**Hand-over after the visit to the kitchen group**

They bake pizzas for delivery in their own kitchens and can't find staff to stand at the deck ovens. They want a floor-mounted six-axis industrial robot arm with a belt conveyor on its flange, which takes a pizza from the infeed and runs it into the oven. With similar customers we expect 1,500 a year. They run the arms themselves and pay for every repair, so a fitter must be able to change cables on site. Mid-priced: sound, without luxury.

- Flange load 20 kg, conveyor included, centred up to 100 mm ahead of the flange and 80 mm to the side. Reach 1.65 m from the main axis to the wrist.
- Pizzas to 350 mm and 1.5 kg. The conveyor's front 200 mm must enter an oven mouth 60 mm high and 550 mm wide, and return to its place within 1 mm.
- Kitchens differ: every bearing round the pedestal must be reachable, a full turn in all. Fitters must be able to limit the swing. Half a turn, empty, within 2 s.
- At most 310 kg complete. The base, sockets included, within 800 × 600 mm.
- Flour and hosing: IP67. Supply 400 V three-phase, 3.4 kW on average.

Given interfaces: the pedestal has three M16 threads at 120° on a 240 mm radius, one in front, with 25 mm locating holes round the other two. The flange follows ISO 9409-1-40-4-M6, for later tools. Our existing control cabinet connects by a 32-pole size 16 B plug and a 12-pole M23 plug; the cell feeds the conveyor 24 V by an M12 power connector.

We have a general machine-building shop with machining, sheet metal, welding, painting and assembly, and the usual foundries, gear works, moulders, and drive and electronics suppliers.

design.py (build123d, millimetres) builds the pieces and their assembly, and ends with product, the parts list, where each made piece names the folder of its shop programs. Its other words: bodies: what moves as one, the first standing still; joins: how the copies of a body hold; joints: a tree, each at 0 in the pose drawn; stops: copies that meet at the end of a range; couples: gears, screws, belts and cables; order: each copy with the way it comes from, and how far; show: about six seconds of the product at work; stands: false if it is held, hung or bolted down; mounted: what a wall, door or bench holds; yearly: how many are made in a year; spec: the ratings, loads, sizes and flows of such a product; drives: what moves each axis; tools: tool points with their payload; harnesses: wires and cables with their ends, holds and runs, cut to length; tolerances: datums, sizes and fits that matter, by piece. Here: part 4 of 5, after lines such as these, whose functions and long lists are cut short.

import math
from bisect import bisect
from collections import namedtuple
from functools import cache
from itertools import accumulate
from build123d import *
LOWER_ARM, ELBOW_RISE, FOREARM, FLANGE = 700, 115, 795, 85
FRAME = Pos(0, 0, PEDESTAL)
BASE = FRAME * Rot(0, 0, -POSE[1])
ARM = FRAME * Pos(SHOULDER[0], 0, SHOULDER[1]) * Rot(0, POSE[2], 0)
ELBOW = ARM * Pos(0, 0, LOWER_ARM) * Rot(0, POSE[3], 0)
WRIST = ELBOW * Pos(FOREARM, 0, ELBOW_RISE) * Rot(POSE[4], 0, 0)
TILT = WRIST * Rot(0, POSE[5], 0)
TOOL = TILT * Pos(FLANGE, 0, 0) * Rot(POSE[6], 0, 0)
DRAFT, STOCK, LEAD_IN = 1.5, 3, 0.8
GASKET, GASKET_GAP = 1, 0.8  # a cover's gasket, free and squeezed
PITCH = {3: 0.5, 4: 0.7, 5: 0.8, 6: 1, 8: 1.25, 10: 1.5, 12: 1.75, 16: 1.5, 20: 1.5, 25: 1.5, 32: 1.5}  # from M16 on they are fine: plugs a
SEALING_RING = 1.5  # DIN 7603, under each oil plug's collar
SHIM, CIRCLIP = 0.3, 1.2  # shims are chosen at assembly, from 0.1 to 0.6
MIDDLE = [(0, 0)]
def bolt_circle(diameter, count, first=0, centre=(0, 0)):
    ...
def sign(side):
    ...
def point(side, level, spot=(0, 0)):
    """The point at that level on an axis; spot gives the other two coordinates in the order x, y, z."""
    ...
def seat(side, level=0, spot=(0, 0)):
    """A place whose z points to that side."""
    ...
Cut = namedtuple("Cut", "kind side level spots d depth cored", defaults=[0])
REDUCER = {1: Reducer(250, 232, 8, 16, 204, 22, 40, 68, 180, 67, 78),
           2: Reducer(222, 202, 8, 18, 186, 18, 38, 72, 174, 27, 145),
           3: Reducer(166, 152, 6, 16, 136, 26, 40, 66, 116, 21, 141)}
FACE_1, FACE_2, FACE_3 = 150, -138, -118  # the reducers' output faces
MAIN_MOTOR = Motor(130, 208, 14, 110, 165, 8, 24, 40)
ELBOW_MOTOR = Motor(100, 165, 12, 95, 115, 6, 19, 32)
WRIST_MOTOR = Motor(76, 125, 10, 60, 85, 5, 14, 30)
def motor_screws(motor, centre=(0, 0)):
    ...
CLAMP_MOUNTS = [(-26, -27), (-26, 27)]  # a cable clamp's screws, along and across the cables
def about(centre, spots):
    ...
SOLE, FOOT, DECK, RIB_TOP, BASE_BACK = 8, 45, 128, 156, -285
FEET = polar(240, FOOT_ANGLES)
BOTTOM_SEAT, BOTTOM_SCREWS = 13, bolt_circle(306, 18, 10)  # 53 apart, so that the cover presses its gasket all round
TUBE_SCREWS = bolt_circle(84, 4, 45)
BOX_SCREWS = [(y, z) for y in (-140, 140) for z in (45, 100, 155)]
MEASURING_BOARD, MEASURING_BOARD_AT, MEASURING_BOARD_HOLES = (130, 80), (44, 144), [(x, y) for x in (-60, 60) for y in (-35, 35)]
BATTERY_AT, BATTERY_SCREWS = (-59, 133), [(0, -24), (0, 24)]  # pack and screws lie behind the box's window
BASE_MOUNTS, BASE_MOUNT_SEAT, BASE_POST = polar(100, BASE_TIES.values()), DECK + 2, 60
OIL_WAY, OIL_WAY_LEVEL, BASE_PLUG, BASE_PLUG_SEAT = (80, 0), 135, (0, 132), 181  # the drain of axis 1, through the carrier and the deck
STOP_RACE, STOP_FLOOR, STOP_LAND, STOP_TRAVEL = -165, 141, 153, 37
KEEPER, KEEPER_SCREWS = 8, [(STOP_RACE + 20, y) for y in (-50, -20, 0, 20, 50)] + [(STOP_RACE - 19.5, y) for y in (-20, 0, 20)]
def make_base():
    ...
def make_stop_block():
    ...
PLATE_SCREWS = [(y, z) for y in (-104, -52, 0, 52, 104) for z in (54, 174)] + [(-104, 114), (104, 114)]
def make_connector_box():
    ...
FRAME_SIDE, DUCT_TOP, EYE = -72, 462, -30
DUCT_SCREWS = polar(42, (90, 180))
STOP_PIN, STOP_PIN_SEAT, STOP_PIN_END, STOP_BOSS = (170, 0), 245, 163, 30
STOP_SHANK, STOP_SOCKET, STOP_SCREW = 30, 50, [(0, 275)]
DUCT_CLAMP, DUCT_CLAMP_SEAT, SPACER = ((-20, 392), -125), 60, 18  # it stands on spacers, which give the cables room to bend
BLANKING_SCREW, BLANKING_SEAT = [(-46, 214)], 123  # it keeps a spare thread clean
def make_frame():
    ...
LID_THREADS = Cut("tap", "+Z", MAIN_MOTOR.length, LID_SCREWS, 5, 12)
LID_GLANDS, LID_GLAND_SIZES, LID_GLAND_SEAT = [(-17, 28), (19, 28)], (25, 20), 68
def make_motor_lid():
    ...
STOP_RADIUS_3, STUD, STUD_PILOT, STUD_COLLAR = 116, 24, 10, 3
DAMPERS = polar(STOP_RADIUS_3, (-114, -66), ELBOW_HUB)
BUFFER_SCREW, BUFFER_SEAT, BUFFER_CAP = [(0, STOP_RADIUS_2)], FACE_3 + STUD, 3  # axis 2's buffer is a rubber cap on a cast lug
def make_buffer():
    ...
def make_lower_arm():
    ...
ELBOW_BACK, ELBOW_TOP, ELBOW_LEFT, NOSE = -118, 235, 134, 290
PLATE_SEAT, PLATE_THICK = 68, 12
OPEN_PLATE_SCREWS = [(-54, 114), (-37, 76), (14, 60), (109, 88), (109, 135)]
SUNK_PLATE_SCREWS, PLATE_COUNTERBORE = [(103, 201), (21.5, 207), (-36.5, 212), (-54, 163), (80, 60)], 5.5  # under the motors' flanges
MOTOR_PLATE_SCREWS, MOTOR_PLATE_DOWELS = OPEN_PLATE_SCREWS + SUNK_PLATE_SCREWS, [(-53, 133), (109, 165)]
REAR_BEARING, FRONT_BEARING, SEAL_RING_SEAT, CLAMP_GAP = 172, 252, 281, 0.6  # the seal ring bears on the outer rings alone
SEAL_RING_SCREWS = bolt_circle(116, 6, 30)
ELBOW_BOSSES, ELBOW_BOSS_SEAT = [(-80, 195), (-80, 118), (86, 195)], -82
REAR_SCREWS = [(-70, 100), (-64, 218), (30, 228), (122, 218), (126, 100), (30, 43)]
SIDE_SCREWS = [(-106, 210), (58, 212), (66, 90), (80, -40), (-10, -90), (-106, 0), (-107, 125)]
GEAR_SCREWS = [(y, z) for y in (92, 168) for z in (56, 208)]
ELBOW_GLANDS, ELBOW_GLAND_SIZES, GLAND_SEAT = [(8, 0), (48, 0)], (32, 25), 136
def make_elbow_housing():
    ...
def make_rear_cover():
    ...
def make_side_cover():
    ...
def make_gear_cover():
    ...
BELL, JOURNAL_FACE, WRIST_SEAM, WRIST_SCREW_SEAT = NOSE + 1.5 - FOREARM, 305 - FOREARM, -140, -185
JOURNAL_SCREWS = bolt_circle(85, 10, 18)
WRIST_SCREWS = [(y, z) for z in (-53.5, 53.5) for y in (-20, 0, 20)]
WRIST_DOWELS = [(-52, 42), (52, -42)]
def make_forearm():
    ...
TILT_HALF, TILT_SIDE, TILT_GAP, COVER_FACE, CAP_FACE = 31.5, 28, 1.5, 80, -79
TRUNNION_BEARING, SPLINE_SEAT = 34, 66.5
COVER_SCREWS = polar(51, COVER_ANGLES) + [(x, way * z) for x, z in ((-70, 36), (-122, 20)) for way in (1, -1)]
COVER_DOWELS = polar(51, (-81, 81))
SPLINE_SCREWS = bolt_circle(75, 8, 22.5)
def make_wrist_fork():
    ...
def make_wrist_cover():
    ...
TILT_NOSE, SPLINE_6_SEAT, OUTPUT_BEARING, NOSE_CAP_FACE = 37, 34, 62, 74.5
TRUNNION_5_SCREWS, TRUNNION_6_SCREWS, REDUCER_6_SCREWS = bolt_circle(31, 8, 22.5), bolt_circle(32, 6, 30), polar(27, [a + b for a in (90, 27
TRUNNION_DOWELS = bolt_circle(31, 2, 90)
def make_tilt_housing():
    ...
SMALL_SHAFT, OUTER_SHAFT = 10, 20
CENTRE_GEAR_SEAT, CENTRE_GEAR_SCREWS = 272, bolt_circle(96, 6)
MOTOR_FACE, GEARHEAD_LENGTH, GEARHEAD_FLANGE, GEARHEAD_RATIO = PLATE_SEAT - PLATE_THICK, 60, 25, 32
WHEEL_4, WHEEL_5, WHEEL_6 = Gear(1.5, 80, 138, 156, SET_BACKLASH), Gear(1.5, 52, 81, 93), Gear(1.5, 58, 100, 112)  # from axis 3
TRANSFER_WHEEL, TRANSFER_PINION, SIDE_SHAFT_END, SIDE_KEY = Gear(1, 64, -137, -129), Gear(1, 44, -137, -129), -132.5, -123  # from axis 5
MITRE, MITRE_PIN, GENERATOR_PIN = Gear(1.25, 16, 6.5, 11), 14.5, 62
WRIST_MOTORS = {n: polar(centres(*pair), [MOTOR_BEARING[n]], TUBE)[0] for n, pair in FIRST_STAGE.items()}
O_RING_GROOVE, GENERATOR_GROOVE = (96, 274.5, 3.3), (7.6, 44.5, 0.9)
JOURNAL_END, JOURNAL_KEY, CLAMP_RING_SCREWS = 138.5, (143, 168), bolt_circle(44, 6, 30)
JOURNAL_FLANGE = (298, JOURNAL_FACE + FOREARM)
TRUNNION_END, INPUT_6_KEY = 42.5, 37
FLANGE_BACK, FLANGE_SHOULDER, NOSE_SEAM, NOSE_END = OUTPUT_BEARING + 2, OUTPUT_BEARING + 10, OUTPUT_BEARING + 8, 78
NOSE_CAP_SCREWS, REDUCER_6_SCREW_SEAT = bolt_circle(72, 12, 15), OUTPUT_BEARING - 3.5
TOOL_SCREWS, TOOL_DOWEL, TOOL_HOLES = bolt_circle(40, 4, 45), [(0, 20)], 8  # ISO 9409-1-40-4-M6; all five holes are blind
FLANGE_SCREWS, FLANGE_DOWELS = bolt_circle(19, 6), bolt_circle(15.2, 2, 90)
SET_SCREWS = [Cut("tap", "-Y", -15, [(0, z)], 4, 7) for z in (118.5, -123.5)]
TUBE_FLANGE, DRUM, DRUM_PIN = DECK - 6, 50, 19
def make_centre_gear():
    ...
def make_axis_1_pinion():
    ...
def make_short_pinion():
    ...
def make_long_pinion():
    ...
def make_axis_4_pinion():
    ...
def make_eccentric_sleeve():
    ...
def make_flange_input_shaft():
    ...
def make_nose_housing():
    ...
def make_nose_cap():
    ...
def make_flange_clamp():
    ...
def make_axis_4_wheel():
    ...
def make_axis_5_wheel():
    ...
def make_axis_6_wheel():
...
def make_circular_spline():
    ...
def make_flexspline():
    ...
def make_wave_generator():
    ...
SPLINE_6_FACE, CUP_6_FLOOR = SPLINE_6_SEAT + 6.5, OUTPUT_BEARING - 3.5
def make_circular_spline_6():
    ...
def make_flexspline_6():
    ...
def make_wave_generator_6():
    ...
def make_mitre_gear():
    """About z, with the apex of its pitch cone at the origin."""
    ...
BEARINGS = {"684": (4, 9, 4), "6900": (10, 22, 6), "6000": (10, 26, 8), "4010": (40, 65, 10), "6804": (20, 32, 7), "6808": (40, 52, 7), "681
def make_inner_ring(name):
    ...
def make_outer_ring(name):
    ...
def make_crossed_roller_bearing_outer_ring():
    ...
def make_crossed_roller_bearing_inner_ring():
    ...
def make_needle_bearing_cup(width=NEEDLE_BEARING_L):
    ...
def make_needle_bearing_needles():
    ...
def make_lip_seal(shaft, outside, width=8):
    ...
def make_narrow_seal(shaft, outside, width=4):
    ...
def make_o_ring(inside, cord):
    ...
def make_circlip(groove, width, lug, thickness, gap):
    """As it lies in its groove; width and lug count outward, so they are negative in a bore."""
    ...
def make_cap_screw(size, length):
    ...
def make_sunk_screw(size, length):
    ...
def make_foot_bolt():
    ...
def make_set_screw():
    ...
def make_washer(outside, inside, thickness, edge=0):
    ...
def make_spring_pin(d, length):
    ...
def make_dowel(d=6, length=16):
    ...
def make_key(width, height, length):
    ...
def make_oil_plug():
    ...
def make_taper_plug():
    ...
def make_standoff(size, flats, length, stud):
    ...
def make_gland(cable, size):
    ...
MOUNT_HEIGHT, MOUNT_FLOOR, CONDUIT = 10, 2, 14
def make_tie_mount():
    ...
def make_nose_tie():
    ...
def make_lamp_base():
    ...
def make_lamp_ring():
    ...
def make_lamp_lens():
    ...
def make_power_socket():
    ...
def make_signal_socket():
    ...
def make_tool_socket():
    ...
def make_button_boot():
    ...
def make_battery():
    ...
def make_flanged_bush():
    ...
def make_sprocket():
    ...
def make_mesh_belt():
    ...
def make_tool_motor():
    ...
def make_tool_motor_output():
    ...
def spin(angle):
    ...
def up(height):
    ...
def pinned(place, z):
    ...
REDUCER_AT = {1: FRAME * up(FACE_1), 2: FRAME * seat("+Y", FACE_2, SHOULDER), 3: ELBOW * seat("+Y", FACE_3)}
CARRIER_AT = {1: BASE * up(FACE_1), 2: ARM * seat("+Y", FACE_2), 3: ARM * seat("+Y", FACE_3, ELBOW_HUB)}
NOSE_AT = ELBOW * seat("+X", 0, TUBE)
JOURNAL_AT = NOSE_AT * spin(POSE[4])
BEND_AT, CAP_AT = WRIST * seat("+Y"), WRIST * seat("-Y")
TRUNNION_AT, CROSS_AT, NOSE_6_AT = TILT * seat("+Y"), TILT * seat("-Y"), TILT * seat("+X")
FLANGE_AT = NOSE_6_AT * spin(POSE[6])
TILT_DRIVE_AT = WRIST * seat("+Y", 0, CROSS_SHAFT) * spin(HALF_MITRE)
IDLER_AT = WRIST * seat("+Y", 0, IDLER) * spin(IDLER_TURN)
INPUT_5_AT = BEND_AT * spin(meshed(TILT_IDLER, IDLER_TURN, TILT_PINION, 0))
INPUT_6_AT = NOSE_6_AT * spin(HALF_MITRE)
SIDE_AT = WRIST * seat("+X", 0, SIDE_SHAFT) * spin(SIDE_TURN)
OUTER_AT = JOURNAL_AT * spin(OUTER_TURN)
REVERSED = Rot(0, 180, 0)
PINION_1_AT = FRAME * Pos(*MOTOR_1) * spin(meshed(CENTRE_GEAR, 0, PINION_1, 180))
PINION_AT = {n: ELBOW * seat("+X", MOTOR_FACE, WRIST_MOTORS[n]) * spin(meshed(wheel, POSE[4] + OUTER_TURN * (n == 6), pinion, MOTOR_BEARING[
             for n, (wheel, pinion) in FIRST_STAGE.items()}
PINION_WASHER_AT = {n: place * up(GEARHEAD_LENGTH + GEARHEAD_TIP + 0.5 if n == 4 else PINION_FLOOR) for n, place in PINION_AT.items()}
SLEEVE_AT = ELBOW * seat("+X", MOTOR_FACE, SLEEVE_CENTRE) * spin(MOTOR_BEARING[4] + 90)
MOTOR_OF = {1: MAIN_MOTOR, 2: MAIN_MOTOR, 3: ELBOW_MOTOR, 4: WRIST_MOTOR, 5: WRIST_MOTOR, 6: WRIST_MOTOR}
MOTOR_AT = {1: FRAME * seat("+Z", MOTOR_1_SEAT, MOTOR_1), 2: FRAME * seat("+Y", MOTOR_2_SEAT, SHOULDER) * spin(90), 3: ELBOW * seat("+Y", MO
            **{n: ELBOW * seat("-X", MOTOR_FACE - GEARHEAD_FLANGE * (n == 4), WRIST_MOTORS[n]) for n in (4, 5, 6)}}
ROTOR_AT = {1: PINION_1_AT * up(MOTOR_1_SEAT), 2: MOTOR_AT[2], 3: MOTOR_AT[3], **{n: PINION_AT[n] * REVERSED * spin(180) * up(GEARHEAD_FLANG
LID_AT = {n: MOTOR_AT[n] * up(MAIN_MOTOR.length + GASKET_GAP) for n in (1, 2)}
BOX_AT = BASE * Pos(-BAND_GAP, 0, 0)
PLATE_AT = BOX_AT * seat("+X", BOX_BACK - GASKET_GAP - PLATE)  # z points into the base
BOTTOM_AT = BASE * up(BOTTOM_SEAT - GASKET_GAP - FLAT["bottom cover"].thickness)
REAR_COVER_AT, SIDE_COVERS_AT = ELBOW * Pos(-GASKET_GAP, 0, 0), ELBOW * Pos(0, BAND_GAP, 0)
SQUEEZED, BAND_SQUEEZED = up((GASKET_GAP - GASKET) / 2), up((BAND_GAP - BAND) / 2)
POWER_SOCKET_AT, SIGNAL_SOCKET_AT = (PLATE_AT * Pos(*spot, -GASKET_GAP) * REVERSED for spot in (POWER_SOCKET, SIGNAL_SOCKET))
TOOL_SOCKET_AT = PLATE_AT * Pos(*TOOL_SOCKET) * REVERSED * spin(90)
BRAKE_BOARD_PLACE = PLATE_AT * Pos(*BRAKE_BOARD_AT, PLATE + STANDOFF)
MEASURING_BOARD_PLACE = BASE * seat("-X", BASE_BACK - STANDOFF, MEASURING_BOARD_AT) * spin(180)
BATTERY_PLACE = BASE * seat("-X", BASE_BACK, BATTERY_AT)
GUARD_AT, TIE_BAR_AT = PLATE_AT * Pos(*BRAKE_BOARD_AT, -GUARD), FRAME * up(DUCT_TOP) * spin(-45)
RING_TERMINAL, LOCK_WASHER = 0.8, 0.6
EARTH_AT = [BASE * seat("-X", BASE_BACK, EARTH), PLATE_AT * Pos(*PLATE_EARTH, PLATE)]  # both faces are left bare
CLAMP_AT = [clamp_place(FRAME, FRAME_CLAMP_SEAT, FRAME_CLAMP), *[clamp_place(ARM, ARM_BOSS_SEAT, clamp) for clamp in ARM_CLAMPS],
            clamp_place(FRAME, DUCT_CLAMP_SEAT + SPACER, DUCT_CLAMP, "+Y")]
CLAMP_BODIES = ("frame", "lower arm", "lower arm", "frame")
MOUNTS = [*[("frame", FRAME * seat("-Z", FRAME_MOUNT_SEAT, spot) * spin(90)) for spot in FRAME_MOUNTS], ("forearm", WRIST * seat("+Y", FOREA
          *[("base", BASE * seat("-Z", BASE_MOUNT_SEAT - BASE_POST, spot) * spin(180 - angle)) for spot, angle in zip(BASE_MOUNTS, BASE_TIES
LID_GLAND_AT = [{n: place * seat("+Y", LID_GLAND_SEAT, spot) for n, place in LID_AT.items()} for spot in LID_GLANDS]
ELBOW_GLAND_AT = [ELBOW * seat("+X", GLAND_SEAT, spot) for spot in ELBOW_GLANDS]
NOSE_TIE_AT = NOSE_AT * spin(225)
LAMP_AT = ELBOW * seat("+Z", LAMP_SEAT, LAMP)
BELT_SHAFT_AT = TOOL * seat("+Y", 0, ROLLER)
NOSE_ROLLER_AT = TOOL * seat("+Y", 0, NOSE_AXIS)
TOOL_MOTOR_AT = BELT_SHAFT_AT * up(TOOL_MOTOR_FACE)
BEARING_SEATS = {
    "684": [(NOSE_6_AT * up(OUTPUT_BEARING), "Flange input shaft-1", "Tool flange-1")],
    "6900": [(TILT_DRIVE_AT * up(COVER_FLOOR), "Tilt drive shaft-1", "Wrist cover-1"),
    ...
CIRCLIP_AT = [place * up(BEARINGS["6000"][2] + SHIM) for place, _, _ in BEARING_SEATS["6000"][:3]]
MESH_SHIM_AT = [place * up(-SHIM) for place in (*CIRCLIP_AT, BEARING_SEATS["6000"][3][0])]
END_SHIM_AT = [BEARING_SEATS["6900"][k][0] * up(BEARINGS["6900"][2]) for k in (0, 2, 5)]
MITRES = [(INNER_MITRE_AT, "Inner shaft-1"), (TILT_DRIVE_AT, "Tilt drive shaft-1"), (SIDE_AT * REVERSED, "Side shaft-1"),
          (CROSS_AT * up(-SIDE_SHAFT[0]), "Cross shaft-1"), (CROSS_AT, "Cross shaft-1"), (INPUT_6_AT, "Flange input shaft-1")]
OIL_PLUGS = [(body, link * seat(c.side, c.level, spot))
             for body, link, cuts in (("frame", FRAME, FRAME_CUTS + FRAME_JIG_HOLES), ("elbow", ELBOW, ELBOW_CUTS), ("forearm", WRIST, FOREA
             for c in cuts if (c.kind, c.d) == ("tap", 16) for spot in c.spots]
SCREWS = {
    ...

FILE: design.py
    "Stop pin screw": (8, 25, [("frame", FRAME, "+X", STOP_PIN[0] + STOP_BOSS, STOP_SCREW)]),
    "Keeper screw": (6, 20, [("base", BASE, "+Z", STOP_LAND + KEEPER, KEEPER_SCREWS)]),
    "Blanking screw": (6, 8, [("frame", FRAME, "+Y", BLANKING_SEAT, BLANKING_SCREW)]),
    "Tube screw": (5, 16, [("base", BASE, "-Z", TUBE_FLANGE, TUBE_SCREWS)]),
    "Tie bar screw": (5, 12, [("frame", FRAME, "+Z", DUCT_TOP + 3, DUCT_SCREWS)]),
    "Damper screw": (8, 50, [("lower arm", ARM, "+Y", FACE_3 + STUD + 2, DAMPERS)]),
    "Buffer screw": (8, 16, [("lower arm", ARM, "+Y", BUFFER_SEAT + BUFFER_CAP + 2, BUFFER_SCREW)]),
    "Elbow motor screw": (6, 30, [("elbow", MOTOR_AT[3], "+Z", ELBOW_MOTOR.flange, motor_screws(ELBOW_MOTOR))]),
    "Wrist motor screw": (5, 20, [("elbow", MOTOR_AT[n], "+Z", WRIST_MOTOR.flange, motor_screws(WRIST_MOTOR)) for n in (5, 6)]),
    "Gearhead screw": (5, 45, [("elbow", MOTOR_AT[4], "+Z", WRIST_MOTOR.flange, motor_screws(WRIST_MOTOR))]),
    "Motor plate screw": (5, 20, [("elbow", ELBOW, "-X", MOTOR_FACE, OPEN_PLATE_SCREWS), ("elbow", ELBOW, "-X", MOTOR_FACE + PLATE_COUNTERBORE, SUNK_PLATE_SCREWS)]),
    "Seal ring screw": (5, 12, [("elbow", NOSE_AT, "+Z", NOSE - 5.5, SEAL_RING_SCREWS)]),
    "Cover screw": (5, 20, [("elbow", REAR_COVER_AT, "-X", ELBOW_BACK - 10, REAR_SCREWS), ("elbow", SIDE_COVERS_AT, "+Y", ELBOW_LEFT + 10, SIDE_SCREWS),
                            ("elbow", SIDE_COVERS_AT, "+Y", ELBOW_LEFT + 10, GEAR_SCREWS), ("forearm", WRIST, "+Y", COVER_FACE + 12, COVER_SCREWS)]),
    "Journal screw": (6, 20, [("forearm", JOURNAL_AT, "-Z", JOURNAL_FLANGE[0], JOURNAL_SCREWS)]),
    "Clamp ring screw": (4, 12, [("forearm", JOURNAL_AT, "-Z", 133, CLAMP_RING_SCREWS)]),
    "Wrist screw": (8, 60, [("forearm", WRIST, "-X", WRIST_SCREW_SEAT, WRIST_SCREWS)]),
    "Spline screw": (4, 20, [("forearm", BEND_AT, "+Z", SPLINE_SEAT + 10, SPLINE_SCREWS)]),
    "Flexspline screw": (4, 30, [("tilt", TRUNNION_AT, "+Z", TRUNNION_END + 6, TRUNNION_5_SCREWS)]),
    "Trunnion screw": (3, 20, [("tilt", CROSS_AT, "+Z", TRUNNION_END - 3.5, TRUNNION_6_SCREWS)]),
    "Reducer 6 screw": (3, 30, [("tilt", NOSE_6_AT, "+Z", REDUCER_6_SCREW_SEAT, REDUCER_6_SCREWS)]),
    "Nose cap screw": (3, 10, [("tilt", NOSE_6_AT, "+Z", NOSE_CAP_FACE, NOSE_CAP_SCREWS)]),
    "Flange screw": (4, 12, [("flange", FLANGE_AT, "-Z", CUP_6_FLOOR, FLANGE_SCREWS)]),
    "Earth screw": (5, 8, [("base", place, "+Z", RING_TERMINAL + LOCK_WASHER, MIDDLE) for place in EARTH_AT]),
    "Box screw": (6, 20, [("base", BOX_AT, "-X", BASE_BACK - 8, BOX_SCREWS)]),
    "Bottom screw": (6, 16, [("base", BOTTOM_AT, "-Z", 0, BOTTOM_SCREWS)]),
    "Plate screw": (5, 16, [("base", PLATE_AT, "-Z", -LOCK_WASHER, PLATE_SCREWS)]),
    "Guard screw": (4, 12, [("base", GUARD_AT, "-Z", 0, GUARD_SCREWS)]),
    "Socket screw": (4, 10, [("base", POWER_SOCKET_AT, "+Z", 4, POWER_SOCKET_SCREWS), ("base", SIGNAL_SOCKET_AT, "+Z", 4, SIGNAL_SOCKET_SCREWS)]),
    "Board screw": (3, 6, [("base", MEASURING_BOARD_PLACE, "+Z", BOARD, MEASURING_BOARD_HOLES), ("base", BRAKE_BOARD_PLACE, "+Z", BOARD, BRAKE_BOARD_HOLES),
                           ("base", BATTERY_PLACE, "+Z", 3, BATTERY_SCREWS)]),
    "Bracket screw": (8, 16, [(body, place, "+Z", BRACKET, CLAMP_MOUNTS) for body, place in zip(CLAMP_BODIES, CLAMP_AT)]),
    "Saddle screw": (5, 8, [(body, place, "+Z", BRACKET + SADDLE_SHEET, SADDLE_SCREWS) for body, place in zip(CLAMP_BODIES, CLAMP_AT)]),
    "Mount screw": (4, 8, [(body, place, "+Z", MOUNT_FLOOR, MIDDLE) for body, place in MOUNTS]),
    "Adapter screw": (6, 14, [("flange", TOOL, "+X", TOOL_PLATE, TOOL_SCREWS)]),
    "Tool frame screw": (8, 20, [("flange", TOOL, "-X", 0, ADAPTER_SCREWS), *[("flange", TOOL, side, sign(side) * TOOL_MOTOR_FACE, BAR_SCREWS) for side in ("+Y", "-Y")],
                                 *[("flange", TOOL, side, sign(side) * (TOOL_MOTOR_FACE + 2), RODS) for side in ("+Y", "-Y")]]),
    "Tool nose screw": (6, 16, [("flange", TOOL, side, sign(side) * TOOL_MOTOR_FACE, [NOSE_AXIS]) for side in ("+Y", "-Y")]),
    "Tool motor screw": (5, 16, [("flange", TOOL_MOTOR_AT, "-Z", -TOOL_PLATE, TOOL_MOTOR_SCREWS)]),
}
SUNK_SCREWS = ["Tool motor screw", "Keeper screw", "Stop pin screw"]  # ISO 10642


def screws(name):
    size, length, sets = SCREWS[name]
    screw = (make_sunk_screw if name in SUNK_SCREWS else make_cap_screw)(size, length)
    return [link * seat(side, level, spot) * screw for _, link, side, level, spots in sets for spot in spots]


def rings(name, make):
    return [place * make(name) for place, _, _ in BEARING_SEATS[name]]


def motors(axes, make, places=MOTOR_AT):
    return [places[n] * make(MOTOR_OF[n]) for n in axes]


def motor_bearings(axes):
    return [MOTOR_AT[n] * up(z) * make_motor_bearing(MOTOR_OF[n]) for n in axes for z in (2, motor_bays(MOTOR_OF[n])[4][0])]


def motor_seals(axes):
    return [MOTOR_AT[n] * up(MOTOR_SEAL_FLOOR) * REVERSED * make_motor_seal(MOTOR_OF[n]) for n in axes]


def discs(n):
    return [CARRIER_AT[n] * up(reducer_bays(REDUCER[n])[4] + k * disc_thickness(REDUCER[n])) * spin(120 * k) * make_reducer_disc(n) for k in (0, 1)]


def cranks(n):
    return [CARRIER_AT[n] * Pos(*spot) * make_reducer_crank(n) for spot in bolt_circle(2 * reducer_bays(REDUCER[n])[2], 3)]


def main_bearings(n):
    return [REDUCER_AT[n] * up(z) * make_reducer_bearing(n) for z in (REDUCER[n].flange, reducer_bays(REDUCER[n])[5])]


if __name__ == "__main__":
    lid, mitre, dowel, plug = make_motor_lid(), make_mitre_gear(), make_dowel(), make_oil_plug()
    bracket, saddle, insert, rail = make_clamp_bracket(), make_clamp_saddle(), make_clamp_insert(), make_side_rail()
    assembly = Compound(children=[
        BASE * make_base(),  # Base-1
        *[BASE * Pos(*spot) * make_guide_sleeve() for spot in FEET[1:]],  # Guide sleeve
        *[BASE * Pos(*spot, FOOT) * make_washer(30, 17, 3) for spot in FEET],  # Foot washer
        *[BASE * Pos(*spot, FOOT + 3) * make_foot_bolt() for spot in FEET],  # Foot bolt
        BASE * make_stop_block(),  # Stop block-1
        BASE * up(STOP_LAND) * make_stop_keeper(),  # Stop keeper-1
        *[BASE * Pos(STOP_RACE, 0, STOP_FLOOR) * spin(angle) * make_stop_buffer() for angle in (0, 180)],  # Stop buffer
        BOX_AT * seat("+X", BASE_BACK) * BAND_SQUEEZED * make_box_gasket(),  # Box gasket-1
        PLATE_AT * up(PLATE) * SQUEEZED * make_plate_gasket(),  # Plate gasket-1
        POWER_SOCKET_AT * up(-GASKET_GAP) * SQUEEZED * make_power_socket_gasket(),  # Power socket gasket-1
        SIGNAL_SOCKET_AT * up(-GASKET_GAP) * SQUEEZED * make_signal_socket_gasket(),  # Signal socket gasket-1
        BASE * up(BOTTOM_SEAT - GASKET_GAP) * SQUEEZED * make_bottom_gasket(),  # Bottom gasket-1
        BOX_AT * make_connector_box(),  # Connector box-1
        PLATE_AT * make_connector_plate(),  # Connector plate-1
        BOTTOM_AT * make_bottom_cover(),  # Bottom cover-1
        POWER_SOCKET_AT * make_power_socket(),  # Power socket-1
        SIGNAL_SOCKET_AT * make_signal_socket(),  # Signal socket-1
        TOOL_SOCKET_AT * make_tool_socket(),  # Tool socket-1
        *[PLATE_AT * Pos(*spot) * REVERSED * make_button_boot() for spot in about(BRAKE_BOARD_AT, BUTTONS)],  # Button boot
        GUARD_AT * make_button_guard(),  # Button guard-1
        *[place * up(RING_TERMINAL) * make_washer(10, 5.3, LOCK_WASHER) for place in EARTH_AT],  # Serrated washer
        *[PLATE_AT * Pos(*spot, -LOCK_WASHER) * make_washer(10, 5.3, LOCK_WASHER) for spot in PLATE_SCREWS],  # Serrated washer
        MEASURING_BOARD_PLACE * make_measuring_board(),  # Measuring board-1
        BRAKE_BOARD_PLACE * make_brake_board(),  # Brake board-1
        *[MEASURING_BOARD_PLACE * Pos(*spot, -STANDOFF) * make_standoff(3, 5.5, STANDOFF, PLATE) for spot in MEASURING_BOARD_HOLES],  # Standoff
        *[BRAKE_BOARD_PLACE * Pos(*spot, -STANDOFF) * make_standoff(3, 5.5, STANDOFF, PLATE) for spot in BRAKE_BOARD_HOLES],  # Standoff
        BATTERY_PLACE * make_battery(),  # Battery-1
        BASE * make_cable_tube(),  # Cable tube-1
        *[BASE * seat("-Z", BASE_MOUNT_SEAT, spot) * make_standoff(4, 7, BASE_POST, 6) for spot in BASE_MOUNTS],  # Tie post
        TIE_BAR_AT * make_tie_bar(),  # Tie bar-1
        TIE_BAR_AT * up(-GROMMET_SUNK - FLAT["duct grommet"].thickness) * make_duct_grommet(),  # Duct grommet-1
        FRAME * make_frame(),  # Frame-1
        FRAME * Pos(*STOP_PIN) * make_stop_pin(),  # Stop pin-1
        FRAME * make_centre_gear(),  # Centre gear-1
        FRAME * up(318) * REVERSED * make_lip_seal(65, 85),  # Tube seal-1
        PINION_1_AT * make_axis_1_pinion(),  # Axis 1 pinion-1
        PINION_1_AT * up(285) * make_washer(30, 10.5, 2.5),  # Pinion washer-1
        *[place * lid for place in LID_AT.values()],  # Motor lid
        *[place * up(-GASKET_GAP) * SQUEEZED * make_lid_gasket() for place in LID_AT.values()],  # Lid gasket
        ARM * make_lower_arm(),  # Lower arm-1
        *[ARM * seat("+Y", FACE_3 + STUD_COLLAR, spot) * make_damper() for spot in DAMPERS],  # Damper
        *[ARM * seat("+Y", FACE_3, spot) * make_damper_stud() for spot in DAMPERS],  # Damper stud
        *[ARM * seat("+Y", FACE_3 + STUD, spot) * make_washer(24, 8.4, 2) for spot in DAMPERS],  # Damper washer
        ARM * seat("+Y", BUFFER_SEAT + BUFFER_CAP, *BUFFER_SCREW) * make_washer(24, 8.4, 2),  # Damper washer-3
        ARM * make_buffer(),  # Buffer-1
        ELBOW * make_elbow_housing(),  # Elbow housing-1
        REAR_COVER_AT * make_rear_cover(),  # Rear cover-1
        SIDE_COVERS_AT * make_side_cover(),  # Side cover-1
        SIDE_COVERS_AT * make_gear_cover(),  # Gear cover-1
        REAR_COVER_AT * seat("+X", ELBOW_BACK) * SQUEEZED * make_rear_gasket(),  # Rear gasket-1
        SIDE_COVERS_AT * seat("-Y", ELBOW_LEFT) * BAND_SQUEEZED * make_side_gasket(),  # Side gasket-1
        SIDE_COVERS_AT * seat("-Y", ELBOW_LEFT) * BAND_SQUEEZED * make_gear_cover_gasket(),  # Gear cover gasket-1
        ELBOW * make_motor_plate(),  # Motor plate-1
        *[ELBOW * seat("-Y", ELBOW_BOSS_SEAT, spot) * make_standoff(8, 13, SPACER, 12) for spot in ELBOW_BOSSES],  # Equipment spacer
        *[CLAMP_AT[3] * Pos(*spot, -SPACER) * make_standoff(8, 13, SPACER, 12) for spot in CLAMP_MOUNTS],  # Equipment spacer
        LAMP_AT * make_lamp_base(),  # Lamp base-1
        LAMP_AT * make_lamp_ring(),  # Lamp ring-1
        LAMP_AT * make_lamp_lens(),  # Lamp lens-1
        ELBOW * seat("+X", MOTOR_FACE, WRIST_MOTORS[4]) * make_gearhead_case(),  # Gearhead case-1
        PINION_AT[4] * make_gearhead_sun(),  # Gearhead sun-1
        PINION_AT[4] * make_gearhead_carrier(),  # Gearhead carrier-1
        SLEEVE_AT * make_eccentric_sleeve(),  # Eccentric sleeve-1
        PINION_AT[4] * up(GEARHEAD_LENGTH) * make_axis_4_pinion(),  # Axis 4 pinion-1
        PINION_AT[5] * make_short_pinion(),  # Short pinion-1
        PINION_AT[6] * make_long_pinion(),  # Long pinion-1
        NOSE_AT * make_bearing_spacer(),  # Bearing spacer-1
        JOURNAL_AT * make_inner_spacer(),  # Inner spacer-1
        NOSE_AT * make_seal_ring(),  # Seal ring-1
        NOSE_AT * up(O_RING_GROOVE[1] + O_RING_GROOVE[2] / 2) * make_o_ring(95, 2.5),  # Nose O-ring-1
        NOSE_AT * up(SEAL_RING_SEAT + 8) * REVERSED * make_lip_seal(72, 90),  # Nose seal-1
        JOURNAL_AT * make_journal(),  # Journal-1
        JOURNAL_AT * make_axis_4_wheel(),  # Axis 4 wheel-1
        JOURNAL_AT * Pos(23.5, 0, sum(JOURNAL_KEY) / 2) * make_key(8, 7, 25),  # Journal key-1
        JOURNAL_AT * make_clamp_ring(),  # Clamp ring-1
        WRIST * make_forearm(),  # Forearm-1
        JOURNAL_AT * make_inner_shaft(),  # Inner shaft-1
        JOURNAL_AT * up(INNER_CLIP - 1) * make_circlip(9.6, 1.8, 3.3, 1, 1.2),  # Inner shaft circlip-1
        JOURNAL_AT * make_axis_5_wheel(),  # Axis 5 wheel-1
        OUTER_AT * make_outer_shaft(),  # Outer shaft-1
        OUTER_AT * make_axis_6_wheel(),  # Axis 6 wheel-1
        OUTER_AT * up(JOURNAL_END - 14) * make_washer(26, 20.04, 14, 1),  # Wheel spacer-1
        OUTER_AT * up(FOREARM) * make_transfer_wheel(),  # Transfer wheel-1
        *[OUTER_AT * Pos(8.2, 0, z) * make_key(3, 3, 14) for z in OUTER_KEYS],  # Shaft key
        SIDE_AT * Pos(3.2, 0, SIDE_KEY) * make_key(3, 3, 14),  # Shaft key-3
        INPUT_6_AT * Pos(2.2, 0, INPUT_6_KEY) * make_key(3, 3, 14),  # Shaft key-4
        OUTER_AT * up(WHEEL_6.start + LEAD_IN) * make_needle_bearing_cup(),  # Rear needle cup-1
        OUTER_AT * up(WHEEL_6.start + LEAD_IN) * make_needle_bearing_needles(),  # Rear needles-1
        OUTER_AT * up(FRONT_SEAT_FLOOR) * make_needle_bearing_cup(FRONT_NEEDLES),  # Front needle cup-1
        OUTER_AT * up(FRONT_SEAT_FLOOR + (FRONT_NEEDLES - REAR_NEEDLES) / 2) * make_needle_bearing_needles(),  # Front needles-1
        OUTER_AT * up(REAR_SEAT_FLOOR) * REVERSED * make_narrow_seal(SMALL_SHAFT, NEEDLE_SEAT, 3),  # Inner shaft seal-1
        JOURNAL_AT * up(JOURNAL_FLANGE[0] + 4) * REVERSED * make_narrow_seal(20, 28),  # Outer shaft seal-1
        JOURNAL_AT * up(FOREARM + WRIST_SEAM - 15) * make_narrow_seal(20, 28),  # Outer shaft seal-2
        *[OUTER_AT * up(z) * seat(hole.side, hole.level, *hole.spots) * make_set_screw() for z, hole in zip((0, FOREARM), SET_SCREWS)],  # Set screw
        WRIST * make_wrist_fork(),  # Wrist fork-1
        WRIST * make_wrist_cover(),  # Wrist cover-1
        CAP_AT * make_wrist_cap(),  # Wrist cap-1
        TILT_DRIVE_AT * make_tilt_drive_shaft(),  # Tilt drive shaft-1
        IDLER_AT * make_tilt_idler(),  # Tilt idler-1
        IDLER_AT * make_idler_pin(),  # Idler pin-1
        INPUT_5_AT * make_tilt_input_shaft(),  # Tilt input shaft-1
        BEND_AT * make_circular_spline(),  # Reducer 5 circular spline-1
        TRUNNION_AT * make_flexspline(),  # Reducer 5 flexspline-1
        INPUT_5_AT * make_wave_generator(),  # Reducer 5 wave generator-1
        SIDE_AT * make_side_shaft(),  # Side shaft-1
        SIDE_AT * up(-27) * make_washer(13, 10.04, 9),  # Shaft spacer-1
        SIDE_AT * make_transfer_pinion(),  # Transfer pinion-1
        SIDE_AT * up(SIDE_SHAFT_END - 1.5) * make_washer(12, 4.3, 1),  # Side shaft washer-1
        CROSS_AT * make_cross_shaft(),  # Cross shaft-1
        *[place * mitre for place, _ in MITRES],  # Mitre gear
        TILT * make_tilt_housing(),  # Tilt housing-1
        TRUNNION_AT * make_drive_trunnion(),  # Drive trunnion-1
        CROSS_AT * make_hollow_trunnion(),  # Hollow trunnion-1
        *[place * up(TILT_SIDE + TILT_GAP) * make_narrow_seal(40, 47) for place in (BEND_AT, CAP_AT)],  # Trunnion seal

        CAP_AT * up(TRUNNION_BEARING - SHIM) * make_washer(51.9, 47, SHIM),  # Trunnion shim-1
        *[place * make_washer(25.9, 20, SHIM) for place in MESH_SHIM_AT],  # Mesh shim
        *[place * make_washer(21.9, 16, SHIM) for place in END_SHIM_AT],  # End shim
        *[place * make_circlip(27.2, -2.8, -4.7, CIRCLIP, 5.3) for place in CIRCLIP_AT],  # Bore circlip
        NOSE_6_AT * make_nose_housing(),  # Nose housing-1
        NOSE_6_AT * make_nose_cap(),  # Nose cap-1
        NOSE_6_AT * up(NOSE_END - 0.5) * REVERSED * make_narrow_seal(50, 58),  # Flange seal-1
        NOSE_6_AT * make_circular_spline_6(),  # Reducer 6 circular spline-1
        FLANGE_AT * make_flexspline_6(),  # Reducer 6 flexspline-1
        INPUT_6_AT * make_wave_generator_6(),  # Reducer 6 wave generator-1
        INPUT_6_AT * make_flange_input_shaft(),  # Flange input shaft-1
        INPUT_6_AT * up(GENERATOR_GROOVE[1]) * make_circlip(GENERATOR_GROOVE[0], 1.5, 3.2, 0.8, 1),  # Generator circlip-1
        FLANGE_AT * make_tool_flange(),  # Tool flange-1
        FLANGE_AT * make_flange_clamp(),  # Flange clamp-1
        *[pinned(place, MITRE_PIN) * make_spring_pin(3, 16) for place, _ in MITRES],  # Mitre pin
        pinned(INPUT_5_AT, GENERATOR_PIN) * make_spring_pin(3, 20),  # Hub pin-1
        PINION_WASHER_AT[4] * make_washer(30, 8.4, 1.5),  # Axis 4 pinion washer-1
        *[PINION_WASHER_AT[n] * make_washer(20, 5.3, 1.5) for n in (5, 6)],  # Wrist pinion washer
        *[pinned(TOOL * seat(side, y, ROLLER), DRUM_PIN) * make_spring_pin(4, 24) for y, side in DRUM_PLACES + SPROCKET_PLACES],  # Drum pin
        *[ELBOW * seat("+X", PLATE_SEAT - 8, spot) * dowel for spot in MOTOR_PLATE_DOWELS],  # Dowel
        *[WRIST * seat("+X", WRIST_SEAM - 8, spot) * dowel for spot in WRIST_DOWELS],  # Dowel
        TOOL * seat("+X", -TOOL_HOLES, TOOL_DOWEL[0]) * dowel,  # Dowel-5
        *[WRIST * seat("+Y", COVER_FACE - 9, spot) * dowel for spot in COVER_DOWELS],  # Dowel
        *[TOOL * seat("+X", 1, spot) * dowel for spot in ADAPTER_DOWELS],  # Dowel
        *[TRUNNION_AT * Pos(*spot, TILT_SIDE - 8) * make_dowel(4, 28) for spot in TRUNNION_DOWELS],  # Trunnion dowel
        *[FLANGE_AT * Pos(*spot, CUP_6_FLOOR + 0.2) * make_dowel(3, 10) for spot in FLANGE_DOWELS],  # Flange dowel
        *[place * make_washer(20, 16.2, SEALING_RING) for _, place in OIL_PLUGS],  # Sealing ring
        *[place * up(SEALING_RING) * plug for _, place in OIL_PLUGS],  # Oil plug
        BASE * seat("+X", BASE_PLUG_SEAT, BASE_PLUG) * make_taper_plug(),  # Drain plug-1
        *[place * make_tie_mount() for _, place in MOUNTS],  # Tie mount
        NOSE_TIE_AT * make_nose_tie(),  # Nose tie-1
        *[place * make_gland(13.4, LID_GLAND_SIZES[0]) for place in LID_GLAND_AT[0].values()],  # Motor gland
        *[place * make_gland(4, LID_GLAND_SIZES[1]) for place in LID_GLAND_AT[1].values()],  # Resolver gland
        ELBOW_GLAND_AT[0] * make_gland(19.2, ELBOW_GLAND_SIZES[0]),  # Power gland-1
        ELBOW_GLAND_AT[1] * make_gland(10.5, ELBOW_GLAND_SIZES[1]),  # Signal gland-1
        *[place * bracket for place in CLAMP_AT],  # Clamp bracket
        *[place * up(BRACKET) * saddle for place in CLAMP_AT],  # Clamp saddle
        *[place * seat("+X", -INSERT[2] / 2, (0, BRACKET)) * insert for place in CLAMP_AT],  # Clamp insert
        TOOL * seat("+X") * make_tool_adapter(),  # Tool adapter-1
        TOOL * make_rear_bar(),  # Rear bar-1
        TOOL * seat("-Y", TOOL_MOTOR_FACE) * rail,  # Side rail-1
        TOOL * seat("-Y", -TOOL_HALF) * rail,  # Side rail-2
        *[TOOL * seat("+Y", 0, spot) * make_bed_rod() for spot in RODS],  # Bed rod
        *[TOOL * seat(side, sign(side) * TOOL_MOTOR_FACE, spot) * make_washer(24, 8.4, 2) for side in ("+Y", "-Y") for spot in RODS],  # Rod washer
        BELT_SHAFT_AT * make_belt_shaft(),  # Belt shaft-1
        *[TOOL * seat(side, y, ROLLER) * make_belt_drum() for y, side in DRUM_PLACES],  # Belt drum
        *[TOOL * seat(side, -sign(side) * TOOL_HALF, ROLLER) * make_flanged_bush() for side in ("-Y", "+Y")],  # Flanged bush
        *[TOOL * seat(side, sign(side) * NOSE_ROLLER_HALF, NOSE_AXIS) * make_flanged_bush() for side in ("+Y", "-Y")],  # Flanged bush
        NOSE_ROLLER_AT * make_nose_axle(),  # Nose axle-1
        NOSE_ROLLER_AT * make_nose_roller(),  # Nose roller-1
        *[TOOL * seat(side, y, ROLLER) * make_sprocket() for y, side in SPROCKET_PLACES],  # Sprocket
        TOOL * make_mesh_belt(),  # Mesh belt-1
        TOOL_MOTOR_AT * make_tool_motor(),  # Tool motor-1
        TOOL_MOTOR_AT * make_tool_motor_output(),  # Tool motor output-1
        *motors((1, 2), make_motor_housing),  # Main motor housing
        *motors((1, 2), make_motor_winding),  # Main motor winding
        *motors((1, 2), make_motor_brake),  # Main motor brake
        *motors((1, 2), make_motor_resolver),  # Main motor resolver
        *motors((1, 2), make_motor_rotor, ROTOR_AT),  # Main motor rotor
        *motor_bearings((1, 2)),  # Main motor bearing
        *motor_seals((1, 2)),  # Main motor seal
        *motors((3,), make_motor_housing),  # Elbow motor housing
        *motors((3,), make_motor_winding),  # Elbow motor winding
        *motors((3,), make_motor_brake),  # Elbow motor brake
        *motors((3,), make_motor_resolver),  # Elbow motor resolver
        *motors((3,), make_motor_rotor, ROTOR_AT),  # Elbow motor rotor
        *motor_bearings((3,)),  # Elbow motor bearing
        *motor_seals((3,)),  # Elbow motor seal
        *motors((4, 5, 6), make_motor_housing),  # Wrist motor housing
        *motors((4, 5, 6), make_motor_winding),  # Wrist motor winding
        *motors((4, 5, 6), make_motor_brake),  # Wrist motor brake
        *motors((4, 5, 6), make_motor_resolver),  # Wrist motor resolver
        *motors((4, 5, 6), make_motor_rotor, ROTOR_AT),  # Wrist motor rotor
        *motor_bearings((4, 5, 6)),  # Wrist motor bearing
        *motor_seals((4, 5, 6)),  # Wrist motor seal
        REDUCER_AT[1] * make_reducer_case(1),  # Reducer 1 case-1
        CARRIER_AT[1] * make_reducer_carrier(1),  # Reducer 1 carrier-1
        REDUCER_AT[1] * make_reducer_input(1),  # Reducer 1 input gear-1
        *discs(1),  # Reducer 1 disc
        *cranks(1),  # Reducer 1 crank
        *main_bearings(1),  # Reducer 1 main bearing
        REDUCER_AT[2] * make_reducer_case(2),  # Reducer 2 case-1
        CARRIER_AT[2] * make_reducer_carrier(2),  # Reducer 2 carrier-1
        REDUCER_AT[2] * spin(90) * make_reducer_input(2),  # Reducer 2 input gear-1
        *discs(2),  # Reducer 2 disc
        *cranks(2),  # Reducer 2 crank
        *main_bearings(2),  # Reducer 2 main bearing
        REDUCER_AT[3] * make_reducer_case(3),  # Reducer 3 case-1
        CARRIER_AT[3] * make_reducer_carrier(3),  # Reducer 3 carrier-1
        REDUCER_AT[3] * make_reducer_input(3),  # Reducer 3 input gear-1
        *discs(3),  # Reducer 3 disc
        *cranks(3),  # Reducer 3 crank
        *main_bearings(3),  # Reducer 3 main bearing
        *rings("6900", make_inner_ring),  # Bearing 6900 inner ring
        *rings("6900", make_outer_ring),  # Bearing 6900 outer ring
        *rings("6000", make_inner_ring),  # Bearing 6000 inner ring
        *rings("6000", make_outer_ring),  # Bearing 6000 outer ring
        *rings("684", make_inner_ring),  # Bearing 684 inner ring
        *rings("684", make_outer_ring),  # Bearing 684 outer ring
        BEARING_SEATS["4010"][0][0] * make_crossed_roller_bearing_inner_ring(),  # Bearing 4010 inner ring-1
        BEARING_SEATS["4010"][0][0] * make_crossed_roller_bearing_outer_ring(),  # Bearing 4010 outer ring-1
        *rings("6804", make_inner_ring),  # Bearing 6804 inner ring
        *rings("6804", make_outer_ring),  # Bearing 6804 outer ring
        *rings("6808", make_inner_ring),  # Bearing 6808 inner ring
        *rings("6808", make_outer_ring),  # Bearing 6808 outer ring
        *rings("6816", make_inner_ring),  # Bearing 6816 inner ring
        *rings("6816", make_outer_ring),  # Bearing 6816 outer ring
        *rings("7013", make_inner_ring),  # Bearing 7013 inner ring
        *rings("7013", make_outer_ring),  # Bearing 7013 outer ring
        *screws("Axis 1 carrier screw"),  # Axis 1 carrier screw
        *screws("Axis 1 case screw"),  # Axis 1 case screw
        *screws("Axis 2 case screw"),  # Axis 2 case screw
        *screws("Axis 3 case screw"),  # Axis 3 case screw
        *screws("Axis 2 hub screw"),  # Axis 2 hub screw
        *screws("Axis 3 hub screw"),  # Axis 3 hub screw
        *screws("Centre gear screw"),  # Centre gear screw
        *screws("Pinion screw"),  # Pinion screw
        *screws("Wrist pinion screw"),  # Wrist pinion screw
        *screws("Axis 2 input screw"),  # Axis 2 input screw
        *screws("Axis 3 input screw"),  # Axis 3 input screw
        *screws("Main motor screw"),  # Main motor screw
        *screws("Lid screw"),  # Lid screw
        *screws("Stop pin screw"),  # Stop pin screw
        *screws("Blanking screw"),  # Blanking screw
        *screws("Tube screw"),  # Tube screw
        *screws("Tie bar screw"),  # Tie bar screw
        *screws("Damper screw"),  # Damper screw
        *screws("Elbow motor screw"),  # Elbow motor screw
        *screws("Wrist motor screw"),  # Wrist motor screw
        *screws("Gearhead screw"),  # Gearhead screw
        *screws("Motor plate screw"),  # Motor plate screw
        *screws("Seal ring screw"),  # Seal ring screw
        *screws("Cover screw"),  # Cover screw
        *screws("Journal screw"),  # Journal screw
        *screws("Clamp ring screw"),  # Clamp ring screw
        *screws("Wrist screw"),  # Wrist screw
        *screws("Spline screw"),  # Spline screw
        *screws("Flexspline screw"),  # Flexspline screw
        *screws("Trunnion screw"),  # Trunnion screw
        *screws("Reducer 6 screw"),  # Reducer 6 screw
        *screws("Nose cap screw"),  # Nose cap screw
        *screws("Flange screw"),  # Flange screw
        *screws("Earth screw"),  # Earth screw
        *screws("Box screw"),  # Box screw
        *screws("Bottom screw"),  # Bottom screw
        *screws("Plate screw"),  # Plate screw
        *screws("Socket screw"),  # Socket screw
        *screws("Board screw"),  # Board screw
        *screws("Bracket screw"),  # Bracket screw
        *screws("Saddle screw"),  # Saddle screw
        *screws("Mount screw"),  # Mount screw
        *screws("Adapter screw"),  # Adapter screw
        *screws("Tool frame screw"),  # Tool frame screw
        *screws("Tool nose screw"),  # Tool nose screw
        *screws("Tool motor screw"),  # Tool motor screw
        *screws("Axis 4 pinion screw"),  # Axis 4 pinion screw
        *screws("Side shaft screw"),  # Side shaft screw
        *screws("Keeper screw"),  # Keeper screw
        *screws("Buffer screw"),  # Buffer screw
        *screws("Guard screw"),  # Guard screw
    ])


# ---------------------------------------------------------------- pieces
WHITE, STEEL, BLACK_STEEL = "#e8e8e0 paint", "bright steel", "blackened steel"
IRON, CAST_ALUMINIUM, GEAR_STEEL, ALLOY_STEEL, ALUMINIUM = "ductile iron", "aluminium A356", "case-hardening steel 16MnCr5", "alloy steel 42CrMo4", "aluminium 6061-T6"
MADE = [
    (IRON, WHITE, ["Base", "Frame", "Lower arm", "Tilt housing"]),
    (CAST_ALUMINIUM, WHITE, ["Motor lid", "Elbow housing", "Rear cover", "Side cover", "Gear cover", "Forearm", "Wrist fork", "Wrist cover"]),
    (CAST_ALUMINIUM, "black paint", ["Connector box"]),
    (GEAR_STEEL, STEEL, ["Centre gear", "Axis 1 pinion", "Axis 4 pinion", "Short pinion", "Long pinion", "Axis 4 wheel", "Axis 5 wheel", "Axis 6 wheel", "Transfer wheel", "Transfer pinion",
                         "Tilt drive shaft", "Tilt input shaft", "Tilt idler"]),
    (ALLOY_STEEL, STEEL, ["Journal", "Drive trunnion", "Hollow trunnion", "Tool flange", "Flange clamp", "Side shaft", "Flange input shaft", "Idler pin", "Damper stud"]),
    ("steel C45", STEEL, ["Guide sleeve", "Cable tube", "Bearing spacer", "Inner spacer", "Clamp ring", "Eccentric sleeve"]),
    ("steel C45", WHITE, ["Nose housing", "Nose cap"]),
    (ALLOY_STEEL, "zinc steel", ["Stop pin", "Stop block"]),  # quenched and tempered as sold, so that they bend and don't break
    ("structural steel S355", "zinc steel", ["Stop keeper"]),
    ("hardened shaft steel", STEEL, ["Inner shaft", "Outer shaft", "Cross shaft"]),
    (ALUMINIUM, "aluminium", ["Motor plate", "Seal ring", "Rear bar", "Tool adapter", "Side rail", "Belt drum", "Nose roller", "Button guard"]),
    (ALUMINIUM, WHITE, ["Wrist cap"]),
    ("steel DC01", "zinc steel", ["Tie bar"]),
    ("mild steel S235", "zinc steel", ["Bottom cover"]),
    ("steel DC01", "black paint", ["Connector plate"]),
    ("steel DC01", WHITE, ["Clamp bracket", "Clamp saddle"]),
    ("stainless steel 304", "stainless steel", ["Bed rod", "Belt shaft", "Nose axle"]),
    ("rubber NBR", "black rubber", ["Damper", "Buffer", "Stop buffer", "Clamp insert", "Duct grommet", *[name.capitalize() for name in GASKETS | BAND_GASKETS]]),
    ("FR4", "green plastic", ["Measuring board", "Brake board"]),
]


def thread(d, start, end, male=False):
    return {"male": male, "d": d, "pitch": PITCH[d], "from": list(start), "to": list(end)}


def stud(d, length):
    return thread(d, (0, 0, 0), (0, 0, -length), True)


def tapped(cut):
    return [thread(cut.d, point(cut.side, cut.level, spot), point(cut.side, cut.level - sign(cut.side) * cut.depth, spot)) for spot in cut.spots]


def bought(name, material, finish, grams, threads=(), **more):
    return {"bought": name, "material": material, "finish": finish, "grams": grams, **({"threads": list(threads)} if threads else {}), **more}


def motor_pieces(kind, name, grams, finish):
    parts = [("housing", "aluminium", finish), ("winding", "copper", "copper"), ("rotor", "steel", STEEL), ("brake", "steel", BLACK_STEEL), ("resolver", "steel", "brass"),
             ("bearing", "bearing steel", STEEL), ("seal", "rubber", "black rubber")]
    threads = {("Main", "housing"): tapped(LID_THREADS), ("Main", "rotor"): tapped(shaft_thread(MAIN_MOTOR)), ("Elbow", "rotor"): tapped(shaft_thread(ELBOW_MOTOR)),
               ("Wrist", "rotor"): tapped(shaft_thread(WRIST_MOTOR))}
    return {f"{kind} motor {part}": bought(name, material, look, mass, threads.get((kind, part))) for (part, material, look), mass in zip(parts, grams)}


def reducer_pieces(n, name, grams):
    threads = {"carrier": tapped(output_holes(n)), "input gear": tapped(Cut("tap", "+Z", CENTRE_GEAR_SEAT - FACE_1, CENTRE_GEAR_SCREWS, 5, 12)) if n == 1 else ()}
    return {f"Reducer {n} {part}": bought(name, "alloy steel", WHITE if part in ("case", "carrier") else STEEL, mass, threads.get(part))
            for part, mass in zip(("case", "carrier", "input gear", "disc", "crank", "main bearing"), grams)}


STRAIN_WAVE_5 = "strain wave reducer, high-torque cup component set 25, 50 to 1, 51 N m"
STRAIN_WAVE_6 = "strain wave reducer, high-torque cup component set 17, 50 to 1, 21 N m"
GEARHEAD = "precision planetary gearbox 75, two stages, 32 to 1, 75 N m, 3 arcmin, taper roller output for 4 kN"
OPEN_NEEDLE_BEARING = "drawn cup needle bearing HK1010, 10 x 14 x 10"
SEALED_NEEDLE_BEARING = "drawn cup needle bearing HK1014-2RS, 10 x 14 x 14, sealed and greased"
TOOL_MOTOR = "servo gear motor 24 V 100 W with built-in drive, 10 to 1, 3 N m"
SIGNAL_LAMP = "LED signal lamp 24 V 1 W, amber, with stud M8"
BEARING_GRAMS = {"4010": 160, "6808": 34, "6816": 150, "7013": 440}
BEARING_NAMES = {**{name: f"BEARING {name}" for name in ("684", "6900", "6000", "6804")}, "4010": "crossed roller bearing 40 x 65 x 10, split outer ring, 10.6 kN",
                 "6808": "sealed ball bearing 6808-2RS, 40 x 52 x 7", "6816": "ball bearing 6816, 80 x 100 x 10",
                 "7013": "angular contact ball bearing 7013, 65 x 100 x 18, universally matched"}
PAINTED_OVER = ("case", "hub", "Main", "Lid", "Cover", "Wrist screw", "Bracket", "Saddle")
PIECES = {
    **{name: {"folder": name.lower().replace(" ", "_"), "material": material, "finish": finish} for material, finish, group in MADE for name in group},
    **motor_pieces("Main", "AC servo motor 130, 400 V 2.5 kW, 10 N m, 4500 rpm at most, with resolver, 24 V spring brake and fkm oil seal", (2700, 5000, 3000, 1000, 120, 80, 3), WHITE),
    **motor_pieces("Elbow", "AC servo motor 100, 400 V 1.3 kW, 4 N m, 5000 rpm at most, with resolver, 24 V spring brake and fkm oil seal", (1300, 2200, 1400, 500, 100, 70, 2.5), "black paint"),
    **motor_pieces("Wrist", "AC servo motor 76, 400 V 0.6 kW, 1.5 N m, 6000 rpm at most, with resolver, 24 V spring brake and fkm oil seal", (650, 650, 600, 250, 80, 55, 2), "black paint"),
    **reducer_pieces(1, "hollow cycloidal reducer 250, 78 to 1, 980 N m", (3700, 6400, 1150, 1200, 190, 250)),
    **reducer_pieces(2, "cycloidal reducer 222, 145 to 1, 1200 N m", (3400, 5700, 520, 1650, 310, 220)),
    **reducer_pieces(3, "cycloidal reducer 166, 141 to 1, 410 N m", (1500, 3100, 260, 420, 130, 150)),
    "Gearhead case": bought(GEARHEAD, "steel", BLACK_STEEL, 1900),
    "Gearhead sun": bought(GEARHEAD, "steel", STEEL, 70),
    "Gearhead carrier": bought(GEARHEAD, "steel", STEEL, 680, tapped(GEARHEAD_THREAD)),
    "Reducer 5 circular spline": bought(STRAIN_WAVE_5, "cast iron", "grey steel", 190),
    "Reducer 5 flexspline": bought(STRAIN_WAVE_5, "alloy steel", STEEL, 80),
    "Reducer 5 wave generator": bought(STRAIN_WAVE_5, "bearing steel", STEEL, 150),
    "Reducer 6 circular spline": bought(STRAIN_WAVE_6, "cast iron", "grey steel", 55),
    "Reducer 6 flexspline": bought(STRAIN_WAVE_6, "alloy steel", STEEL, 30),
    "Reducer 6 wave generator": bought(STRAIN_WAVE_6, "bearing steel", STEEL, 65),
    "Mitre gear": bought("mitre gear, module 1.25, 16 teeth, bore 10, hardened and lapped", "alloy steel", STEEL, 12),  # the shop has no bevel generator: bought
    **{f"Bearing {name} {part} ring": bought(BEARING_NAMES[name], "bearing steel", STEEL, round(BEARING_GRAMS[name] * share)) if name in BEARING_GRAMS else {"bought": BEARING_NAMES[name]}
       for name in BEARINGS for part, share in (("inner", 0.4), ("outer", 0.6))},
    **{name: {"bought": f"ISO{10642 if name in SUNK_SCREWS else 4762} M{size}x{length}",
              "finish": WHITE if any(word in name for word in PAINTED_OVER) else "stainless steel" if "Tool" in name else BLACK_STEEL}
       for name, (size, length, _) in SCREWS.items()},
    "Pinion washer": bought("large washer ISO 7093 M10, 10.5 x 30 x 2.5", "steel", "zinc steel", 12),
    "Damper washer": bought("large washer ISO 7093 M8, 8.4 x 24 x 2", "steel", "zinc steel", 6),
    "Rod washer": bought("large washer ISO 7093 M8, 8.4 x 24 x 2, A2", "stainless steel 304", "stainless steel", 6),
    "Wrist pinion washer": bought("mudguard washer M5, 5.3 x 20 x 1.5", "steel", "zinc steel", 3.4),
    "Axis 4 pinion washer": bought("mudguard washer M8, 8.4 x 30 x 1.5", "steel", "zinc steel", 7.6),
    "Side shaft washer": bought("large washer ISO 7093 M4, 4.3 x 12 x 1", "steel", "zinc steel", 0.8),
    "Serrated washer": bought("serrated lock washer DIN 6798 A 5.3", "spring steel", "zinc steel", 0.25),
    "Foot bolt": {"bought": "ISO4017 M16x70", "finish": "zinc steel"},
    "Foot washer": {"bought": "ISO7089 M16", "finish": "zinc steel"},
    **{name: bought(f"shim ring {size} x {SHIM}, steel", "steel", STEEL, grams)
       for name, size, grams in (("Mesh shim", "20 x 26", 0.5), ("End shim", "16 x 22", 0.4), ("Trunnion shim", "47 x 52", 0.9))},
    "Bore circlip": bought("bore circlip DIN 472 26 x 1.2, groove 27.2 x 1.3", "spring steel", BLACK_STEEL, 1.8, flexible=True),
    "Inner shaft circlip": bought("shaft circlip DIN 471 10 x 1, groove 9.6 x 1.1", "spring steel", BLACK_STEEL, 0.45, flexible=True),
    "Generator circlip": bought("shaft circlip DIN 471 8 x 0.8, groove 7.6 x 0.9", "spring steel", BLACK_STEEL, 0.25, flexible=True),
    "Trunnion dowel": bought("hardened dowel pin 4 m6 x 28, steel, ISO 8734", "hardened steel", STEEL, 2.8),
    "Flange dowel": bought("hardened dowel pin 3 m6 x 10, steel, ISO 8734", "hardened steel", STEEL, 0.55),
    "Set screw": {"bought": "ISO4026 M4x5"},
    "Dowel": {"bought": "ISO2338 6x16"},
    **{name: bought(f"slotted spring pin ISO 8752 {size}, heavy duty", "spring steel", BLACK_STEEL, grams)
       for name, size, grams in (("Mitre pin", "3 x 16", 0.6), ("Hub pin", "3 x 20", 0.7), ("Drum pin", "4 x 24", 1.5))},
    "Journal key": bought("parallel key 8 x 7 x 25, round ends", "steel C45", STEEL, 10),
    "Shaft key": bought("parallel key 3 x 3 x 14, round ends", "steel C45", STEEL, 1),
    "Shaft spacer": bought("spacer sleeve 10 x 13 x 9", "steel", STEEL, 4),
    "Wheel spacer": bought("spacer sleeve 20 x 26 x 14", "steel", STEEL, 14),
    "Rear needle cup": bought(OPEN_NEEDLE_BEARING, "case-hardened sheet steel", STEEL, 2.25),
    "Rear needles": bought(OPEN_NEEDLE_BEARING, "bearing steel", STEEL, 1.84),
    "Front needle cup": bought(SEALED_NEEDLE_BEARING, "case-hardened sheet steel", STEEL, 3),
    "Front needles": bought(SEALED_NEEDLE_BEARING, "bearing steel", STEEL, 2),
    "Flanged bush": bought("flanged bush 12 x 14 x 9, steel and PTFE", "steel", "bronze", 4),
    "Tube seal": bought("rotary shaft seal 65 x 85 x 8, type A, fkm", "rubber", "black rubber", 30),
    "Nose seal": bought("rotary shaft seal 72 x 90 x 8, type A, fkm", "rubber", "black rubber", 30),
    **{name: bought(f"rotary shaft seal {size}, narrow section, fkm", "rubber", "black rubber", grams)
       for name, size, grams in (("Trunnion seal", "40 x 47 x 4", 3), ("Flange seal", "50 x 58 x 4", 4.5), ("Outer shaft seal", "20 x 28 x 4", 2), ("Inner shaft seal", "10 x 14 x 3", 0.5))},
    "Nose O-ring": {"bought": "ORING 95x2.5"},
    "Oil plug": bought("screw plug DIN908 M16x1.5, steel, hexagon socket 8", "mild steel S235", WHITE, 22.3, [stud(16, 12)]),
    "Sealing ring": bought("flat sealing ring DIN 7603 16 x 20 x 1.5, aluminium, for M16", "aluminium", "aluminium", 0.44),
    "Drain plug": bought("taper screw plug DIN 906 M16 x 1.5, steel, hexagon socket 8", "mild steel S235", WHITE, 10, [stud(16, 8)]),
    "Standoff": bought("hexagon standoff M3 x 10, male and female", "brass", "nickel-plated", 2, [stud(3, PLATE), thread(3, (0, 0, STANDOFF), (0, 0, 3))]),
    "Tie post": bought("hexagon standoff M4 x 60, male and female", "steel", "zinc steel", 17, [stud(4, 6), thread(4, (0, 0, BASE_POST), (0, 0, BASE_POST - 10))]),
    "Equipment spacer": bought("hexagon standoff M8 x 18, male and female", "steel", "zinc steel", 20, [stud(8, 12), thread(8, (0, 0, SPACER), (0, 0, 6))]),
    **{name: bought(f"split cable gland M{size} x 1.5, IP67, with slit sealing insert for {cables}", "zinc alloy", WHITE, grams, [stud(size, 7)])
       for name, size, cables, grams in (("Resolver gland", 20, "one cable", 55), ("Motor gland", 25, "two cables", 85), ("Signal gland", 25, "four cables", 85), ("Power gland", 32, "five cables", 120))},
    "Tie mount": bought("screw-on saddle mount for cable ties, 22 x 14, for M4", "PA6", "white plastic", 2),
    "Nose tie": bought("double-head cable tie 4.8 x 530", "PA6", "black plastic", 3.5, flexible=True),
    "Lamp base": bought(SIGNAL_LAMP, "aluminium", WHITE, 45, [stud(8, 10)]),
    "Lamp ring": bought(SIGNAL_LAMP, "PA6", "black plastic", 5),
    "Lamp lens": bought(SIGNAL_LAMP, "PC", "#e6d25a plastic", 4),
    "Power socket": bought("heavy-duty panel socket, size 16 B, 32 poles and leading earth on its shell, 16 A 500 V, with crimp contacts", "aluminium", "grey paint", 220),
    "Signal socket": bought("M23 panel socket, 12 poles, with solder cups", "brass", "nickel-plated", 60),
    "Tool socket": bought("M12 power panel plug, 4 poles, 12 A 63 V, IP67, with solder cups, thread M16 x 1.5 and O-ring", "brass", "nickel-plated", 20, [stud(16, 8)]),
    "Button boot": bought("push button sealing boot for a 12 mm hole", "silicone", "black rubber", 0.6),
    "Battery": bought("lithium battery pack 3.6 V 17 Ah, primary, with fuse, diode and two lugs", "ABS", "blue plastic", 120),
    "Mesh belt": bought("endless wire mesh belt, stainless, half-inch pitch, 421 wide", "stainless steel 304", "dark grey steel", 900, flexible=True),
    "Sprocket": bought("wire belt sprocket, 13 teeth, half-inch pitch, bore 12", "stainless steel 304", "stainless steel", 230),
    "Tool motor": bought(TOOL_MOTOR, "aluminium", "black paint", 1700, tapped(Cut("tap", "-Z", 0, TOOL_MOTOR_SCREWS, 5, 10))),
    "Tool motor output": bought(TOOL_MOTOR, "steel", STEEL, 200),
}


# ---------------------------------------------------------------- bodies and joints
def each(piece, *numbers):
    return [f"{piece}-{n}" for n in numbers]


def first(*pieces):
    return [f"{piece}-1" for piece in pieces]


def screw_set(name, index=0):
    counts = [len(entry[4]) for entry in SCREWS[name][2]]
    return each(name, *range(sum(counts[:index]) + 1, sum(counts[:index + 1]) + 1))


def motor_part(n, part):
    kind, k = {1: ("Main", 1), 2: ("Main", 2), 3: ("Elbow", 1)}.get(n, ("Wrist", n - 3))
    return each(f"{kind} motor {part}", *((2 * k - 1, 2 * k) if part == "bearing" else (k,)))


def stator(n):
    return [copy for part in ("housing", "winding", "brake", "resolver", "seal") for copy in motor_part(n, part)]


def whole_motor(n):
    return stator(n) + motor_part(n, "rotor") + motor_part(n, "bearing")


def reducer_case(n):
    return [f"Reducer {n} case-1", *each(f"Reducer {n} main bearing", 1, 2)]


def reducer_carrier(n):
    return [f"Reducer {n} carrier-1", *each(f"Reducer {n} disc", 1, 2), *each(f"Reducer {n} crank", 1, 2, 3)]


def whole_reducer(n):
    return reducer_case(n) + reducer_carrier(n) + ["Reducer 1 input gear-1"] * (n == 1)


def bearing(name, k):
    return [f"Bearing {name} inner ring-{k}", f"Bearing {name} outer ring-{k}"]


def clamp(k):
    return [f"Clamp {part}-{k}" for part in ("bracket", "insert", "saddle")]


BELT_WHEELS = each("Belt drum", 1, 2) + each("Sprocket", 1, 2, 3, 4)
# The wrist is a differential: axis 4 adds to the turn of rotors 5 and 6, and axis 5 to that of axis 6's train.
BODIES = {
    "base": ["Base-1"],
    "stop block": ["Stop block-1"],
